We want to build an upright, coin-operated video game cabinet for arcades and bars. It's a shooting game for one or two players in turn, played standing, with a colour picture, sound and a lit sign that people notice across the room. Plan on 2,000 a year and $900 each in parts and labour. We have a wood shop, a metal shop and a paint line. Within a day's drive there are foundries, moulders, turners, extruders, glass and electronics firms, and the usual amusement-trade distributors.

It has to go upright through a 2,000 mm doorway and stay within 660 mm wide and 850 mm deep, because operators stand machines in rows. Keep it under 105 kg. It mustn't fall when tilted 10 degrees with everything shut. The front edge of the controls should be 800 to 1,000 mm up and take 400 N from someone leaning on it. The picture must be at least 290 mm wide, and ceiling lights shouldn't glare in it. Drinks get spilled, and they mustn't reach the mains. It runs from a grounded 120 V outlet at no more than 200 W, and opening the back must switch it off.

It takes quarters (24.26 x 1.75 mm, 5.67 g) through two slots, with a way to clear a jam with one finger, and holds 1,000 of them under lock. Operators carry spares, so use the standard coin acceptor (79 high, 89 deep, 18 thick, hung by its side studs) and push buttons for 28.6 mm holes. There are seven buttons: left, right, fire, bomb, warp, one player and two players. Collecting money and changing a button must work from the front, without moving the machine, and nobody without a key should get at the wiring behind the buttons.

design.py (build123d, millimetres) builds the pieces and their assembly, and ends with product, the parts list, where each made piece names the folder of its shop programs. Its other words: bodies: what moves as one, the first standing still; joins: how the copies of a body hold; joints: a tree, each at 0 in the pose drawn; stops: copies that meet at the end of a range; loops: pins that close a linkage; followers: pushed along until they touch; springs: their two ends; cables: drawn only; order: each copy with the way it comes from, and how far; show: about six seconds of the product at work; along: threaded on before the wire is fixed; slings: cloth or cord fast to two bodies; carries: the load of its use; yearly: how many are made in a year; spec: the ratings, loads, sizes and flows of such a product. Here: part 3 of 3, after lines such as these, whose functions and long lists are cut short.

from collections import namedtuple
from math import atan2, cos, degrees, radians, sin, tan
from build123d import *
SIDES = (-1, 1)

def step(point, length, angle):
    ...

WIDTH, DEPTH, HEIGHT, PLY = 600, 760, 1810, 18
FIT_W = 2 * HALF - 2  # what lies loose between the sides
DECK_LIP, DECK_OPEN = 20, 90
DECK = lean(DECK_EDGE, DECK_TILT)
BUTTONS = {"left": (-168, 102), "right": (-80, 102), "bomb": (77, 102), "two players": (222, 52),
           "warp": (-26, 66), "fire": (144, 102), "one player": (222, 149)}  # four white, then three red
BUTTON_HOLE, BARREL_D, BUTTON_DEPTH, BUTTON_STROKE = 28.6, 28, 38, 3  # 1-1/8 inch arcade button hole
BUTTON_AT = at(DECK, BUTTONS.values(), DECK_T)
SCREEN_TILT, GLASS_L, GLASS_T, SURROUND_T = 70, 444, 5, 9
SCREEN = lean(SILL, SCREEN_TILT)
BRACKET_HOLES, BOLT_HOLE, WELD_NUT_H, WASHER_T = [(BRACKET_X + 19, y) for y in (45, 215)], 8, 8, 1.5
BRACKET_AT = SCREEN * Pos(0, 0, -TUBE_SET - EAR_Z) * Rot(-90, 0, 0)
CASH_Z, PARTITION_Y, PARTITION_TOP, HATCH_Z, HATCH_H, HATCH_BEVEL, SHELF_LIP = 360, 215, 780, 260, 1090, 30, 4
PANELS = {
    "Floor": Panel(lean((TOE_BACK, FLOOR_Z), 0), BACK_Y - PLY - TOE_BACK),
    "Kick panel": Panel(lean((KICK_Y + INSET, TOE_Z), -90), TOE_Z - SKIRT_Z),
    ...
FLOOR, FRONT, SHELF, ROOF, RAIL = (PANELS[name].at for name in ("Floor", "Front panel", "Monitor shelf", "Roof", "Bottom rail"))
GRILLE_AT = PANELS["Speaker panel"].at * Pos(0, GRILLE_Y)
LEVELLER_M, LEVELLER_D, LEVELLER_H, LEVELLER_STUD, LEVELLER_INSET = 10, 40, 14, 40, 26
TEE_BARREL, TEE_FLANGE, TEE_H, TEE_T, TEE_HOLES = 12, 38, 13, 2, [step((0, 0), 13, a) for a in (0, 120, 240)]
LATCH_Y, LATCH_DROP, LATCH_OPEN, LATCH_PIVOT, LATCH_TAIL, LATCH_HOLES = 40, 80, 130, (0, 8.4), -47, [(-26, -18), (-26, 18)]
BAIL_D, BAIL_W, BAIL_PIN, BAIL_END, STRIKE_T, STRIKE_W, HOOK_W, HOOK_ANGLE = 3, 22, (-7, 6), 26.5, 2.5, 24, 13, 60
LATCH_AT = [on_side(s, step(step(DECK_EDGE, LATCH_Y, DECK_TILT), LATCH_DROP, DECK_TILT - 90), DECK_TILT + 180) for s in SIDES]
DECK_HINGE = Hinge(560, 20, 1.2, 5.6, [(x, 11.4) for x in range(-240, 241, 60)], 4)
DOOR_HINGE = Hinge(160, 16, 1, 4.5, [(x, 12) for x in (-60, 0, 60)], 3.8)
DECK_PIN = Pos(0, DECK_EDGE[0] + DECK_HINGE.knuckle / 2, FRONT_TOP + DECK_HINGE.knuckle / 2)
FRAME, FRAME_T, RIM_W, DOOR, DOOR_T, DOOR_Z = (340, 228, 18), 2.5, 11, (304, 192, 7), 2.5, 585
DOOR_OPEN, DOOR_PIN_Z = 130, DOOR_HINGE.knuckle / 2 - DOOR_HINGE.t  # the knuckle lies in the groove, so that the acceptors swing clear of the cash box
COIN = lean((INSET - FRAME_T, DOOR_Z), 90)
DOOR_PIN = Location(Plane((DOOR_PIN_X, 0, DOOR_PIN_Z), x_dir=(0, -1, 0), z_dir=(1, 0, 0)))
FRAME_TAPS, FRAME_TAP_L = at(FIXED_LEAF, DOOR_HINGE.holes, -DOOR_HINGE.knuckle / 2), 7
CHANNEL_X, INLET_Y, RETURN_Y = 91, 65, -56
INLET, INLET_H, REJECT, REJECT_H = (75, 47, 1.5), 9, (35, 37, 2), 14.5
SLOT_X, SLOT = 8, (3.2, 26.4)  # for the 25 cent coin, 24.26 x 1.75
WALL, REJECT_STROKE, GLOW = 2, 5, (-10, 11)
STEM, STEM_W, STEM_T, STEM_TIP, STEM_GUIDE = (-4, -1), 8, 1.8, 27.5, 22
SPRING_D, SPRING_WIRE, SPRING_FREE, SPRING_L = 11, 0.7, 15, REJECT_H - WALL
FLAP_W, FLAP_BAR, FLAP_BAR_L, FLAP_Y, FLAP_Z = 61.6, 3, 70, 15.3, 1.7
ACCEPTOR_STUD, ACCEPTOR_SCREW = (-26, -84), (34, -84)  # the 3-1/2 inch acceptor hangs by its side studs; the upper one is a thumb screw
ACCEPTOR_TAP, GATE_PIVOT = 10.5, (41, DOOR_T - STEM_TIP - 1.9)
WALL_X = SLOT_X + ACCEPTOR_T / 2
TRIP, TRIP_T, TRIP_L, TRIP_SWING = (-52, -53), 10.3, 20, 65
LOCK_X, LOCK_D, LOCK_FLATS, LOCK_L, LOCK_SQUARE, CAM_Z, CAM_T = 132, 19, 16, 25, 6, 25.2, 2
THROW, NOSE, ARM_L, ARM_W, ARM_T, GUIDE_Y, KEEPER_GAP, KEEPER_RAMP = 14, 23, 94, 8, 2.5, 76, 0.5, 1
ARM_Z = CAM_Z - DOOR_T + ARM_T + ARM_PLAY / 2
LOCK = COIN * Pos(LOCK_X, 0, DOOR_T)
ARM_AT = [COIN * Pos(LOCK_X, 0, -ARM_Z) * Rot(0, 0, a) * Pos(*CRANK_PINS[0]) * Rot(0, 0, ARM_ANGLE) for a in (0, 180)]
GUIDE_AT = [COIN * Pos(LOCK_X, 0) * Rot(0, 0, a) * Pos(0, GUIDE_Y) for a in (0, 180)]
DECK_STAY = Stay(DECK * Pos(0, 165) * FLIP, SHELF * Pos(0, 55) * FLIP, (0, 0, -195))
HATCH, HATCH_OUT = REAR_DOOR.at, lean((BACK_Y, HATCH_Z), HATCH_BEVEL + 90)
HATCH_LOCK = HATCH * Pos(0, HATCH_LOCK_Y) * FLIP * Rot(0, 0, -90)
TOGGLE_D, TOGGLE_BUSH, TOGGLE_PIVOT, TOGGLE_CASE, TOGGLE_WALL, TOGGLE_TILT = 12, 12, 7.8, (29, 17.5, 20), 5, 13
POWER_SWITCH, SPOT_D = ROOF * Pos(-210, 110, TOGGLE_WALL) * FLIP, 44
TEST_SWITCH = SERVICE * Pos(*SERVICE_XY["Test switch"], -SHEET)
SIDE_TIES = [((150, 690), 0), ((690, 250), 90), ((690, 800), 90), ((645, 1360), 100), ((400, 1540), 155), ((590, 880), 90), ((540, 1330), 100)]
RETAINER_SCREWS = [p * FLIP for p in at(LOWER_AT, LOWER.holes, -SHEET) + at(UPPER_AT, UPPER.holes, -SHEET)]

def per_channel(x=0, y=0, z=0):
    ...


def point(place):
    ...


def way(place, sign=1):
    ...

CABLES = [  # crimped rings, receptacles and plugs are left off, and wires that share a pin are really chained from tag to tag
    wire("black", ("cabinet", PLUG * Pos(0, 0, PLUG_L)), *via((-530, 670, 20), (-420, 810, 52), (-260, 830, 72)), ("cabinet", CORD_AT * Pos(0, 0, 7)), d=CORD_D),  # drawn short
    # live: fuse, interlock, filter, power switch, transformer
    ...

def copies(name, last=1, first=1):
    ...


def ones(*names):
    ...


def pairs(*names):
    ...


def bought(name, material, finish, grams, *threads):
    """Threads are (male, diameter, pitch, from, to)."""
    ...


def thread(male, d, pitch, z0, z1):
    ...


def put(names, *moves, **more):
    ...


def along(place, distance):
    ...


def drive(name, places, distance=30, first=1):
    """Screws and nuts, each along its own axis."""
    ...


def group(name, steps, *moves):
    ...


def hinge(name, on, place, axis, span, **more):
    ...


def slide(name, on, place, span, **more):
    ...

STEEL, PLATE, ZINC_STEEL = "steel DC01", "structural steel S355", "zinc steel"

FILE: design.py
MADE = {
    ("plywood", "walnut"): ["Left side", "Right side", "Kick panel"],
    ("plywood", "white paint"): ["Front panel", "Speaker panel", "Hood"],
    ("plywood", "black paint"): ["Roof", "Top rail", "Bottom rail", "Rear door", "Toe board"],
    ("plywood", "plywood"): ["Floor", "Cash shelf", "Partition", "Monitor shelf"],
    ("plywood", "grey paint"): ["Monitor surround"],
    ("pine", "pine"): ["Glass cleat", "Door cleat", "Stop block"],
    ("beech", "beech"): ["Deck cleat"],
    ("card", "black card"): ["Tube mask"],
    ("acrylic", "white plastic"): ["Marquee"],
    (STEEL, "black paint"): ["Lower retainer", "Upper retainer", "Speaker grille"],
    (STEEL, "white paint"): ["Control deck"],
    ("mild steel S235", "white paint"): ["Deck strike"],
    (PLATE, "light grey paint"): ["Coin door"],
    (STEEL, "light grey paint"): ["Return box", "Acceptor bracket", "Inlet chute", "Service bracket", "Arm guide", "Stem guide"],
    (STEEL, ZINC_STEEL): ["Left monitor bracket", "Right monitor bracket", "Mains plate", "Cash lid", "Cash handle"],
    (PLATE, ZINC_STEEL): ["Lock crank", "Lock arm", "Frame clamp"],
    ("zinc", "grey paint"): ["Coin door frame"],
    ("zinc", "chrome"): ["Inlet housing", "Return bezel", "Return flap"],
    ("PC", "red plastic"): ["Reject button"],
    ("PP", "black plastic"): ["Cash box"],
    ("spring steel", "spring steel"): ["Reject spring"],
    ("FR4", "green plastic"): ["Interface board", "Game board"],
}

STANDARD = {
    "WOOD 4x16": ["Tee screw"], "WOOD 4x35": ["Cleat screw", "Stop screw"], "WOOD 4x50": ["Deck cleat screw"],
    "TAPPING 4.2x16": ["Fitting screw", "Latch screw", "Chassis screw", "Plate screw", "Filter screw", "Side screw", "Floor screw", "Stay screw"],
    "TAPPING 4.2x13": ["Frame screw"], "TAPPING 3.5x25": ["Deck hinge screw"], "TAPPING 3.5x22": ["Board screw"], "TAPPING 2.9x8": ["Bezel screw"],
    "ISO7045 M3x16": ["Coin switch screw"], "ISO7045 M3x8": ["Socket screw", "Service screw"], "ISO4017 M6x12": ["Ear bolt"], "ISO4017 M6x30": ["Bracket bolt"],
    "ISO7045 M3x6": ["Door hinge screw"], "ISO7045 M4x8": ["Cam screw"],  # these two really have a nylon locking patch
    "ISO10511 M3": ["Coin switch nut", "Socket nut", "Service nut"], "ISO10511 M4": ["Grille nut", "Stay nut"], "ISO7040 M6": ["Ear nut"], "ISO4035 M10": ["Foot nut"],
}
WHITE, RED = (f"arcade push button 48 mm, {colour}, with leaf switch, 1 A 24 V" for colour in ("white", "red"))
CAM_LOCK, ACCEPTOR, COIN_SWITCH = "cam lock 19 x 25, quarter turn, keyed", "25 cent coin acceptor with sprung reject lever", "coin microswitch, V3 size, with trip wire, gold contacts, 0.1 A 30 V"
POWER_TOGGLE, TEST_TOGGLE = "toggle switch M12, nylon bush and lever, on-off, 10 A 250 V", "toggle switch M12, on-off-(on), 10 A 250 V"
BATTEN = "fluorescent batten with ballast, starter and 18 inch T8 lamp, 120 V 15 W"
LONG_HINGE, SHORT_HINGE = (f"piano hinge {2 * h.leaf} x {h.t}, {kind}bare steel, plain holes every 60, cut to {h.length}" for h, kind in ((DECK_HINGE, ""), (DOOR_HINGE, "one leaf reversed, ")))
LATCH = "control panel toggle latch 75, wire bail, screw holes beside the lever, zinc steel, 750 N"
LEVELLER = "levelling foot, fixed base M10 x 40, base 40, 150 kg"
WELD_STUD = bought("weld stud M4 x 10, ISO 13918 PT", "steel", "copper", 1, thread(True, 4, 0.7, 2, 10))
BARREL_THREAD, BUSH_THREAD = thread(True, BARREL_D, 1.5, 0, -BUTTON_DEPTH), thread(True, TOGGLE_D, 1, 0, TOGGLE_BUSH)
PIECES = {name: {"folder": name.lower().replace(" ", "_"), "material": material, "finish": finish} for (material, finish), names in MADE.items() for name in names}
PIECES["Coin door frame"]["threads"] = [{"male": False, "d": 3, "pitch": 0.5, "from": point(p), "to": point(p * Pos(0, 0, -5))} for p in FRAME_TAPS]
PIECES |= {name: {"bought": size} for size, names in STANDARD.items() for name in names} | {
    "Retainer screw": {"bought": "TAPPING 4.2x16", "finish": "blackened steel"},
    "Grille bolt": {"bought": "ISO7045 M4x30", "finish": "blackened steel"},
    "Edge trim": bought("T-moulding 18 mm, soft PVC, barbed stem, cut from the roll", "PVC", "black plastic", 170) | {"flexible": True},
    "Viewing glass": bought(f"toughened glass {FIT_W:g} x {GLASS_L} x {GLASS_T}, edges ground", "glass", "clear", 3100),
    "Picture tube": bought("17 inch colour picture tube with yoke, neck board, degaussing coil and earthing braid", "glass", "#1b2226 plastic", 10000),
    "Monitor chassis": bought("colour monitor chassis, RGB and sync, 120 V 80 W", "steel", ZINC_STEEL, 2500),
    "Lamp fitting": bought(BATTEN, "steel", "white paint", 900),
    "Fluorescent tube": bought(BATTEN, "glass", "white plastic", 70),
    "Loudspeaker": bought("oval loudspeaker 146 x 74, 8 ohm 5 W, shielded", "steel", "black paint", 300),
    "Deck hinge": bought(LONG_HINGE, "steel", "grey paint", 170), "Deck hinge leaf": bought(LONG_HINGE, "steel", "grey paint", 135),
    "Door hinge": bought(SHORT_HINGE, "steel", "grey paint", 38), "Door hinge leaf": bought(SHORT_HINGE, "steel", "grey paint", 30),
    "Weld nut": bought("round weld nut M6, 11 x 8", "steel", "steel", 4, thread(False, 6, 1, 0, WELD_NUT_H)),
    "Bracket washer": bought("penny washer M6, 20 x 1.5", "steel", ZINC_STEEL, 3),
    "Latch base": bought(LATCH, "steel", ZINC_STEEL, 12), "Latch lever": bought(LATCH, "steel", ZINC_STEEL, 12), "Latch bail": bought(LATCH, "steel", ZINC_STEEL, 6),
    "Dowel": bought("wood dowel 6 x 30, beech, fluted", "beech", "beech", 0.6),
    "Tee nut": bought("screw-on tee nut M10 x 13, flange 38, steel", "mild steel", ZINC_STEEL, 19, thread(False, LEVELLER_M, 1.5, TEE_T - TEE_H, TEE_T)),
    "Foot stud": bought(LEVELLER, "steel", ZINC_STEEL, 27, thread(True, LEVELLER_M, 1.5, 0, LEVELLER_STUD)), "Levelling foot": bought(LEVELLER, "PA6", "black plastic", 6.6),
    **{f"{name} stay": bought(f"wire rope lanyard 1.2 x {length}, two eyes, 1.2 kN", "steel cord", "stainless steel", length / 70) | {"flexible": True}
       for name, length in (("Deck", 400), ("Door", 230))},
    "Stay stud": WELD_STUD, "Earth stud": WELD_STUD,
    "Earth nut": bought("nut M4 with captive toothed washer", "steel", ZINC_STEEL, 1, thread(False, 4, 0.7, 1, 4.2)),
    "Arm rivet": bought("shoulder rivet 3 mm, shoulder 4 x 2.9, head 7", "steel", ZINC_STEEL, 1) | {"set": True},
    "White button": bought(WHITE, "PA6", "light grey plastic", 20, BARREL_THREAD), "White cap": bought(WHITE, "PC", "white plastic", 6),
    "Red button": bought(RED, "PA6", "red plastic", 20, BARREL_THREAD), "Red cap": bought(RED, "PC", "red plastic", 6),
    "Button nut": bought("push button locknut, 1-1/8 inch", "PA6", "black plastic", 3, thread(False, BARREL_D, 1.5, 0, 4)),
    "Coin acceptor": bought(ACCEPTOR, "PA6-GF30", "black plastic", 150,
                            (False, 4, 0.7, [WALL_X, *ACCEPTOR_SCREW], [WALL_X - ACCEPTOR_TAP, *ACCEPTOR_SCREW])),
    "Acceptor screw": bought("knurled thumb screw M4 x 10, with collar, head 16 x 9.5", "stainless steel 303", "stainless steel", 8.5, thread(True, 4, 0.7, 0, -10)),
    "Acceptor lever": bought(ACCEPTOR, "steel", ZINC_STEEL, 6),
    "Coin switch": bought(COIN_SWITCH, "PBT", "black plastic", 6), "Trip wire": bought(COIN_SWITCH, "stainless steel 304", "stainless steel", 0.5),
    "Coin lamp": bought("bayonet socket with No. 47 lamp, 6.3 V 1 W", "glass", "white plastic", 6),
    "Coin counter": bought("electromagnetic counter, 6 digits, 4.5 V 1 W", "ABS", "black plastic", 60),
    "Slam switch": bought("weighted slam switch, 1 A 24 V", "PA6", "black plastic", 12),
    "Test switch": bought(TEST_TOGGLE, "bakelite", "black plastic", 20, BUSH_THREAD), "Test lever": bought(TEST_TOGGLE, "brass", "chrome", 5),
    "Power switch": bought(POWER_TOGGLE, "bakelite", "black plastic", 20, BUSH_THREAD), "Power lever": bought(POWER_TOGGLE, "PA6", "black plastic", 1),
    "Panel nut": bought("panel nut M12 x 1", "brass", "nickel", 1, thread(False, TOGGLE_D, 1, 0, 2)),
    "Lock barrel": bought(CAM_LOCK, "zinc", "black paint", 21, thread(True, LOCK_D, 1, 0, -LOCK_L)),
    "Lock plug": bought(CAM_LOCK, "zinc", "chrome", 20, thread(False, 4, 0.7, 0.2 - CAM_Z - CAM_T, 8 - CAM_Z)),
    "Lock nut": bought("cam lock nut M19 x 1", "steel", ZINC_STEEL, 3, thread(False, LOCK_D, 1, 0, 3)),
    "Rear lock cam": bought("cam for cam lock, 42 long, offset 6.5", "steel", ZINC_STEEL, 12),
    "Cord bush": bought("strain relief bushing, hole 14 x 12.6, round cord 8", "PA6", "black plastic", 2),
    "Mains plug": bought("moulded three-pin mains plug with 1.8 m of 18 AWG cord, 125 V 10 A", "PVC", "black plastic", 27),
    "Fuse holder": bought("panel fuse holder with slow fuse, 3 A 250 V", "bakelite", "black plastic", 10, thread(True, TOGGLE_D, 1, 0, -12)),
    "Fuse boot": bought("insulating boot for panel fuse holder, 12 mm, 250 V", "TPE", "black plastic", 3),
    "Line filter": bought("mains line filter 250 V 3 A", "steel", ZINC_STEEL, 120),
    "Interlock": bought("door interlock switch 10 A 250 V", "PA6", "black plastic", 25),
    "Power supply": bought("enclosed switching power supply, 120 V in, 5 V 5 A and 12 V 2 A out, 50 W", "aluminium", "aluminium", 600),
    "Transformer": bought("isolation transformer 120 V to 120 V, 200 VA, with thermal fuse", "steel", "black paint", 3600),
    "Cable tie": bought("cable tie on a self-adhesive mount 20 x 20", "PA6", "white plastic", 1.5),
    "Board spacer": bought("nylon spacer for M4, 8 long, outside 8", "PA6", "white plastic", 0.3),
}

HANDS = ("left", "right")
CAPS, BUTTON_BODIES = (copies(f"White {part}", 4) + copies(f"Red {part}", 3) for part in ("cap", "button"))
DOOR_WELDED = pairs("Return box", "Acceptor bracket", "Arm guide", "Stem guide") + ["Service bracket-1", "Door hinge leaf-1", "Earth stud-2", "Stay stud-2"]
DECK_WELDED = pairs("Deck strike") + ones("Deck hinge leaf", "Earth stud", "Stay stud")
BRACKET_WELDED = {"Left monitor bracket-1": copies("Weld nut", 2), "Right monitor bracket-1": [*copies("Weld nut", 4, 3), "Earth stud-6"]}
DOWELS = [copies("Dowel", n * len(PANELS), (n - 1) * len(PANELS) + 1) for n in (1, 2)]
BODIES = {
    "cabinet": ["Left side-1"],
    "deck": [*ones("Control deck", "Earth nut", "Stay nut"), "Cable tie-2", *DECK_WELDED, *BUTTON_BODIES, *copies("Button nut", 7)],
    **{f"{name} button": [cap] for name, cap in zip(BUTTONS, CAPS)},
    "coin door": [*ones("Coin door", "Coin counter", "Slam switch", "Test switch", "Lock barrel", "Lock nut", "Panel nut", "Cable tie"), "Earth nut-2", "Stay nut-2", *DOOR_WELDED,
                  *pairs("Inlet housing", "Reject spring", "Return bezel", "Inlet chute", "Coin acceptor", "Acceptor screw", "Coin switch", "Coin lamp", "Socket screw", "Socket nut"), *copies("Bezel screw", 8),
                  *[copy for name in ("Coin switch screw", "Coin switch nut", "Service screw", "Service nut") for copy in copies(name, 4)]],
    **{f"{hand} {body}": [f"{name}-{n}"] for n, hand in enumerate(HANDS, 1) for body, name in (
        ("latch", "Latch lever"), ("bail", "Latch bail"), ("reject", "Reject button"), ("gate", "Acceptor lever"), ("flap", "Return flap"), ("trip", "Trip wire"))},
    "lock": ones("Lock plug", "Lock crank", "Cam screw") + pairs("Arm rivet"),
    "upper arm": ["Lock arm-1"], "lower arm": ["Lock arm-2"],
    "rear door": ["Rear door-1", "Lock barrel-2", "Lock nut-2"],
    "rear lock": ["Lock plug-2", "Cam screw-2", "Rear lock cam-1"],
    "power": ["Power lever-1"], "test": ["Test lever-1"],
}
X, Y, Z = [1, 0, 0], [0, 1, 0], [0, 0, 1]
JOINTS = [
    *[joint for n, (hand, p) in enumerate(zip(HANDS, LATCH_AT), 1) for joint in (
        hinge(f"{hand} latch", "cabinet", p * Pos(LATCH_PIVOT[0], 0, LATCH_PIVOT[1]), list(p.y_axis.direction), [0, LATCH_OPEN], holds_by=[f"Latch bail-{n}", f"Deck strike-{n}"]),
        hinge(f"{hand} bail", f"{hand} latch", p * Pos(BAIL_PIN[0], 0, BAIL_PIN[1]), list(-p.y_axis.direction), [0, LATCH_OPEN + 20]))],
    hinge("deck", "cabinet", DECK_PIN, X, [0, DECK_OPEN], after={f"{hand} latch": LATCH_OPEN for hand in HANDS}, holds_by="hand"),
    *[slide(f"{name} button", "deck", p, [0, BUTTON_STROKE], holds_by=[cap, body]) for name, p, cap, body in zip(BUTTONS, BUTTON_AT, CAPS, BUTTON_BODIES)],
    hinge("coin door", "cabinet", COIN * DOOR_PIN, [0, 0, -1], [0, DOOR_OPEN], after={"lock": 90}),
    hinge("lock", "coin door", LOCK, way(LOCK), [0, 90], holds_by=["Lock plug-1", "Lock barrel-1"]),
    *[hinge(name, "lock", p, way(LOCK), [-90, 0]) for name, p in zip(("upper arm", "lower arm"), ARM_AT)],
    *[joint for n, (hand, c) in enumerate(zip(HANDS, per_channel()), 1) for joint in (
        slide(f"{hand} reject", "coin door", c * Pos(0, INLET_Y, DOOR_T + INLET_H), [0, REJECT_STROKE]),
        hinge(f"{hand} gate", "coin door", c * Pos(STEM[0], *GATE_PIVOT), [-1, 0, 0], [0, 14], holds_by=[f"Acceptor lever-{n}", f"Coin acceptor-{n}"]),
        hinge(f"{hand} flap", "coin door", c * Pos(0, RETURN_Y + FLAP_Y, DOOR_T + FLAP_Z), X, [0, 93], holds_by="hand"),
        hinge(f"{hand} trip", "coin door", c * Pos(SLOT_X, *TRIP), [-1, 0, 0], [0, TRIP_SWING], holds_by=[f"Trip wire-{n}", f"Coin switch-{n}"]))],
    slide("rear door", "cabinet", HATCH_OUT, [0, HATCH_H / 2], after={"rear lock": 90}, comes_out=True, holds_by="hand"),  # a hand really tilts it out and lifts it away
    hinge("rear lock", "rear door", HATCH_LOCK, way(HATCH_LOCK), [0, 90], holds_by=["Lock plug-2", "Lock barrel-2"]),
    *[hinge(name.lower(), on, p * Pos(0, 0, TOGGLE_PIVOT), list(p.y_axis.direction), [tilt - TOGGLE_TILT, tilt + TOGGLE_TILT], holds_by=ones(f"{name} lever", f"{name} switch"))
      for name, on, p, tilt in (("Power", "cabinet", POWER_SWITCH, TOGGLE_TILT), ("Test", "coin door", TEST_SWITCH, 0))],
]

FORWARD, BACKWARD, RIGHT, RAISED = (0, -700, 0), (0, 800, 0), (700, 0, 0), (0, 0, 330)
BEHIND, BEFORE = (0, 130, 0), (0, -60, 0)


def cleats(n):
    inward = (60 if n == 1 else -60, 0, 0)
    return [put([f"Stop block-{n}", *[f"{name} cleat-{n}" for name in ("Glass", "Door", "Deck")]], inward),
            put(copies("Cleat screw", 3 * n, 3 * n - 2) + copies("Cleat screw", 3 * n + 6, 3 * n + 4), inward),
            put(copies("Deck cleat screw", 2 * n, 2 * n - 1) + copies("Stop screw", 2 * n, 2 * n - 1), inward)]


def swung_in(name, depth):
    """Its top goes under the speaker panel, then its foot swings onto the sill."""
    turn = {"at": point(SCREEN * Pos(0, GLASS_L, -depth)), "axis": X, "angle": -3}
    return put([name], (0, *step((0, 0), -22, SCREEN_TILT - 3)), (0, -500, 300), turn=turn)


def toggle(name, place, tilt, nut_name, *moves):
    """The switch goes through its hole and the nut over its lever."""
    lever = place * Rot(0, -tilt, 0)
    return [put(ones(f"{name} switch", f"{name} lever"), along(place, -TOGGLE_BUSH), along(lever, -50), *moves),
            put([nut_name], along(place, TOGGLE_BUSH - 2), along(lever, 120))]


COIN_DOOR = [
    {"put": ["Coin door-1"]},
    *[put([name], BEHIND) for name in DOOR_WELDED if "hinge" not in name],
    put(pairs("Inlet chute"), BEHIND), put(["Door hinge-1", "Door hinge leaf-1"], BEHIND),
    put(["Coin door frame-1"], (-1, 0, 0), BEHIND), put(copies("Door hinge screw", 3), (10, 0, 0), BEHIND),  # really driven with the door open
    put(pairs("Reject spring"), BEFORE), put(pairs("Reject button"), BEFORE), put(pairs("Inlet housing"), BEFORE),
    put(pairs("Return flap"), BEFORE), put(pairs("Return bezel"), BEFORE), put(copies("Bezel screw", 8), BEHIND),
    put(["Lock barrel-1", "Lock plug-1"], BEFORE), put(["Lock nut-1"], BEHIND), put(["Lock crank-1"], BEHIND),
    *[put([f"Lock arm-{n}"], p.x_axis.direction * -35, BEHIND) for n, p in enumerate(ARM_AT, 1)],
    put([*pairs("Arm rivet"), "Cam screw-1"], BEHIND),  # the arms are really riveted to the loose crank, then fed through their guides
    *[put([f"Coin switch-{n}", f"Trip wire-{n}"], (-3, 0, 0), BEHIND) for n in (1, 2)], put(copies("Coin switch screw", 4), (-20, 0, 0), BEHIND),
    put(copies("Coin switch nut", 4), (8, 0, 0), BEHIND),
    put(pairs("Coin lamp"), BEHIND), put(pairs("Socket screw"), (-12, 0, 0), BEHIND), put(pairs("Socket nut"), (7, 0, 0), (0, 0, 60)),
    *[put([f"Coin acceptor-{n}", f"Acceptor lever-{n}"], BEHIND) for n in (1, 2)], put(pairs("Acceptor screw"), (12, 0, 0), BEHIND),
    put(ones("Coin counter", "Slam switch"), BEHIND), put(copies("Service screw", 4), (0, 0, 45), BEHIND), put(copies("Service nut", 4), (0, 0, -40), BEHIND),
    *toggle("Test", TEST_SWITCH, 0, "Panel nut-1", BEHIND), put(["Earth nut-2", "Cable tie-1"], BEHIND),
]
ORDER = [  # the wires aren't listed: they go in before the earth nuts and the rear door
    {"put": ["Left side-1"]}, *cleats(1),
    put(DOWELS[0], RIGHT), *[put([f"{name}-1"], RIGHT) for name in PANELS], put(DOWELS[1], RIGHT),
    *group("right side", [{"put": ["Right side-1"]}, *cleats(2)], (100, 0, 0)),
    {"put": pairs("Edge trim"), "in_place": "wound"},  # really bent round the edge, notched at the corners and tapped into its slot
    put(copies("Tee nut", 4), (0, 0, -80)), put(copies("Tee screw", 12), (0, 0, -80)),
    put(copies("Stop block", 4, 3), along(SHELF, 30), BACKWARD), put(copies("Stop screw", 8, 5), along(SHELF, 50), BACKWARD),
    put(["Transformer-1"], RAISED, BACKWARD), put(copies("Floor screw", 4), RAISED, BACKWARD),
    *group("mains plate", [{"put": ["Mains plate-1"]}, put(copies("Earth stud", 5, 3), BEFORE), put(copies("Earth nut", 5, 3), BEFORE),
                           put(ones("Cord bush", "Fuse holder"), BEHIND), put(["Panel nut-3"], BEFORE), put(["Fuse boot-1"], BEFORE)], BEFORE, RAISED, BACKWARD),
    put(["Line filter-1"], BEFORE, RAISED, BACKWARD), put(copies("Plate screw", 4) + pairs("Filter screw"), BEFORE, RAISED, BACKWARD),
    {"put": ["Mains plug-1"], "from": [-1, 0, 0], "travel": 100},
    *[put(names, (150, 0, 0), BACKWARD) for names in (
        ones("Power supply", "Interlock"), copies("Side screw", 6), copies("Board spacer", 8), ones("Interface board", "Game board"), copies("Board screw", 8))],
    put(copies("Cable tie", 5, 4) + ["Cable tie-8"], (150, 0, 50), BACKWARD), put(["Cable tie-6", "Cable tie-7", "Cable tie-9"], (150, 0, -300), BACKWARD),
    *toggle("Power", POWER_SWITCH, TOGGLE_TILT, "Panel nut-2", (0, 0, -200), BACKWARD),
    put(["Speaker grille-1"], along(GRILLE_AT, -40), FORWARD), put(pairs("Grille bolt"), along(GRILLE_AT, -40), FORWARD),
    *[put(names, along(GRILLE_AT, 150), (0, 0, -250), BACKWARD) for names in (["Loudspeaker-1"], pairs("Grille nut"))],
    *[{"group": name, "steps": [{"put": [name]}, *[put([copy], along(BRACKET_AT, 200) if "nut" in copy else (-30, 0, 0)) for copy in welded]]} for name, welded in BRACKET_WELDED.items()],
    *group("monitor", [{"put": ["Picture tube-1"]}, *[put([f"@{name}"], (80 * s, 0, 0)) for name, s in zip(BRACKET_WELDED, SIDES)], put(["Earth nut-6"], (-30, 0, 0), (0, 300, 0)),
                       put(copies("Ear bolt", 4), along(SCREEN, 80)), put(copies("Ear nut", 4), along(SCREEN, -400))], along(SHELF, 25), along(SCREEN, -600)),
    *[put(copies(f"Bracket {name}", 2 * n, 2 * n - 1), along(SHELF, -40), (-100 * s, 0, 0), (0, 0, -100), BACKWARD) for name in ("washer", "bolt") for n, s in enumerate(SIDES, 1)],
    put(["Monitor chassis-1"], BACKWARD), put(pairs("Chassis screw"), along(SHELF, 30), BACKWARD),
    {"group": "surround", "steps": [{"put": ["Monitor surround-1"]}, put(["Tube mask-1"], along(SCREEN, -30))]},
    swung_in("@surround", GLASS_T + SURROUND_T), swung_in("Viewing glass-1", GLASS_T),
    put(["Cable tie-3"], (200, 0, -100), FORWARD),
    *group("cash box", [{"put": ["Cash lid-1"]}, put(["Cash handle-1"], (0, 0, 30)), put(["Cash box-1"], FORWARD)], (0, 0, 130), FORWARD),  # it really goes in last, through the open door
    *group("coin door", COIN_DOOR, FORWARD),
    *[put(copies(name, 4), (0, 110, 0), (0, 0, 650), FORWARD) for name in ("Frame clamp", "Frame screw")],
    {"put": ["Door stay-1"], "in_place": "threaded"}, put(["Stay nut-2", "Stay screw-2"], (0, 110, 0), (0, 0, 650), FORWARD),
    *group("deck", [{"put": ["Control deck-1"]}, put(ones("Deck hinge", "Deck hinge leaf"), (0, 0, -60)),
                    put(pairs("Deck strike") + ones("Earth stud", "Stay stud"), along(DECK, -60), (0, 300, 0)), put(["Earth nut-1", "Cable tie-2"], along(DECK, -20), (0, 300, 0)),
                    *[put([body, cap], along(DECK, 80)) for body, cap in zip(BUTTON_BODIES, CAPS)], put(copies("Button nut", 7), along(DECK, -200))], (0, -200, 250)),
    # hinge screws, stay and latches are really fitted with the deck open
    put(copies("Deck hinge screw", 9), (0, 0, 30), (0, 260, 0), (0, 0, -350), BACKWARD),
    {"put": ["Deck stay-1"], "in_place": "threaded"},
    *[put([name], along(place, 25), (40, 0, -110), (0, 130, 0), (0, 0, -350), BACKWARD) for name, place in zip(ones("Stay nut", "Stay screw"), DECK_STAY)],
    *[put(names, *first, (-25 * s, 0, 0), along(DECK, -15), (-100 * s, 200, 0), (0, 0, -350), BACKWARD) for n, s in enumerate(SIDES, 1) for names, first in (
        ([f"Latch {part}-{n}" for part in ("base", "lever", "bail")], [along(DECK, 9)]), (copies("Latch screw", 2 * n, 2 * n - 1), []))],

    *group("rear door", [{"put": ["Rear door-1"]}, put(["Lock barrel-2", "Lock plug-2"], BEHIND), put(["Lock nut-2"], BEFORE)], along(HATCH_OUT, -150)),
    *[put([name], BEFORE, (0, 0, 100), (0, -400, 185), (0, -300, 150)) for name in ("Rear lock cam-1", "Cam screw-2")],  # really fitted with the lock, and turned aside while the door goes in
    put(ones("Lamp fitting", "Fluorescent tube"), FORWARD), put(pairs("Fitting screw"), along(ROOF, 30), FORWARD),
    put(["Marquee-1"], FORWARD), put(["Lower retainer-1"], FORWARD), put(["Upper retainer-1"], (0, -100, 100)),
    *drive("Retainer screw", RETAINER_SCREWS, 150),
    *[put(names, (0, 0, -80)) for names in (copies("Foot nut", 4), *[[f"Foot stud-{n}", f"Levelling foot-{n}"] for n in range(1, 5)])],
]

product = {
    "name": "Upright coin-operated video game cabinet",
    "yearly": 2000,
    "pieces": PIECES,
    "bodies": BODIES,
    "joins": [
        *[[f"{name}-1", side_name, "glue"] for name in PANELS for side_name in ones("Left side", "Right side")],
        *[[f"{name} cleat-{n}", side_name, "glue"] for name in ("Glass", "Door", "Deck") for n, side_name in enumerate(ones("Left side", "Right side"), 1)],
        *[[name, dowel, "glue"] for dowels, side_name in zip(DOWELS, ones("Left side", "Right side")) for dowel, panel in zip(dowels, ones(*PANELS)) for name in (panel, side_name)],
        *[[block, name, "glue"] for block, name in zip(copies("Stop block", 4), ones("Left side", "Right side", "Monitor shelf", "Monitor shelf"))],
        *[[name, bracket, "weld"] for bracket, welded in BRACKET_WELDED.items() for name in welded],
        ["Tube mask-1", "Monitor surround-1", "glue"], ["Fuse boot-1", "Fuse holder-1", "press"],
        ["Cash handle-1", "Cash lid-1", "weld"], ["Cash lid-1", "Cash box-1", "rests"],  # spot welds
        *[[f"Edge trim-{n}", side_name, "press"] for n, side_name in enumerate(ones("Left side", "Right side"), 1)],
        *[[name, "Coin door-1", "weld"] for name in DOOR_WELDED],  # spot and stud welds
        *[[name, "Control deck-1", "weld"] for name in DECK_WELDED],
        *[[f"Inlet chute-{n}", f"Acceptor bracket-{n}", "weld"] for n in (1, 2)],
        *[[f"Cable tie-{n}", name, "glue"] for n, name in enumerate(ones("Coin door", "Control deck", *["Left side"] * len(SIDE_TIES)), 1)],  # by their self-adhesive pads
        *[[name, "Mains plate-1", "weld"] for name in copies("Earth stud", 5, 3)],
        *[[name, "Lock crank-1", "stake"] for name in pairs("Arm rivet")],
        ["Cord bush-1", "Mains plate-1", "snap"], ["Cash box-1", "Cash shelf-1", "rests"],
        *[["Marquee-1", name, "rests"] for name in ones("Lower retainer", "Hood", "Roof")],
        *[["Viewing glass-1", name, "rests"] for name in ones("Monitor shelf", "Monitor surround")],
        *[["Monitor surround-1", name, "rests"] for name in ["Monitor shelf-1", *pairs("Glass cleat")]],
    ],
    "joints": JOINTS,
    "stops": [
        {"joint": "coin door", "at": 0, "between": ones("Coin door", "Coin door frame")},
        {"joint": "deck", "at": 0, "between": ones("Control deck", "Deck cleat")},
        *[stop for n, hand in enumerate(HANDS, 1) for stop in (
            {"joint": f"{hand} latch", "at": 0, "between": [f"Latch lever-{n}", f"Latch base-{n}"]},  # past centre
            {"joint": f"{hand} reject", "at": 0, "between": [f"Reject button-{n}", f"Inlet housing-{n}"]},
            {"joint": f"{hand} reject", "at": REJECT_STROKE, "between": [f"Reject button-{n}", "Coin door-1"]},
            {"joint": f"{hand} flap", "at": 0, "between": [f"Return flap-{n}", f"Return bezel-{n}"]})],
    ],
    "loops": [{"type": "slot", "between": [name, "coin door"], "at": point(guide * Pos(0, 0, -ARM_Z - ARM_T / 2)), "axis": Y, "along": list(arm.x_axis.direction)}
              for name, arm, guide in zip(("upper arm", "lower arm"), ARM_AT, GUIDE_AT)],
    "followers": [follower for n, hand in enumerate(HANDS, 1) for follower in (
        {"joint": f"{hand} gate", "between": [f"Acceptor lever-{n}", f"Reject button-{n}"], "toward": -1},
        {"joint": f"{hand} bail", "between": [f"Latch bail-{n}", f"Deck strike-{n}", f"{hand.title()} side-1"], "toward": -1})],
    "springs": [{"copy": f"Reject spring-{n}", "from": ["coin door", point(p)], "to": [f"{hand} reject", point(p * Pos(0, 0, SPRING_L))]}
                for n, (hand, p) in enumerate(zip(HANDS, per_channel(STEM[0], INLET_Y + STEM[1], DOOR_T)), 1)],
    "slings": [["Deck stay-1", "cabinet", "deck"], ["Door stay-1", "cabinet", "coin door"]],  # taut, they end the swing
    "cables": CABLES,
    "order": ORDER,
    "show": [
        {"move": {"power": 2 * TOGGLE_TILT}, "seconds": 0.3}, {"light": True, "seconds": 0.5},
        {"move": {"left reject": REJECT_STROKE, "left flap": 60, "right trip": TRIP_SWING}, "seconds": 0.5},
        {"move": {"left reject": 0, "left flap": 0, "right trip": 0, "one player button": BUTTON_STROKE}, "seconds": 0.5},
        {"move": {"one player button": 0, "left button": BUTTON_STROKE, "fire button": BUTTON_STROKE}, "seconds": 0.4},
        {"move": {"left button": 0, "fire button": 0, "right button": BUTTON_STROKE, "bomb button": BUTTON_STROKE}, "seconds": 0.4},
        {"move": {"right button": 0, "bomb button": 0, "lock": 90}, "seconds": 0.6},
        {"move": {"coin door": DOOR_OPEN - 2}, "seconds": 1.4}, {"move": {"coin door": 0}, "seconds": 1.2}, {"move": {"lock": 0}, "seconds": 0.4},
    ],
    "carries": [{"on": ["Control deck-1"], "newtons": 400}],
    "spec": {"size": [None, None, HEIGHT], "volts": 120, "watts": 150,
             "work": [{"drive": "left reject", "by": "finger", "out": "left gate", "travel": 13, "newtons": 50}]},
}
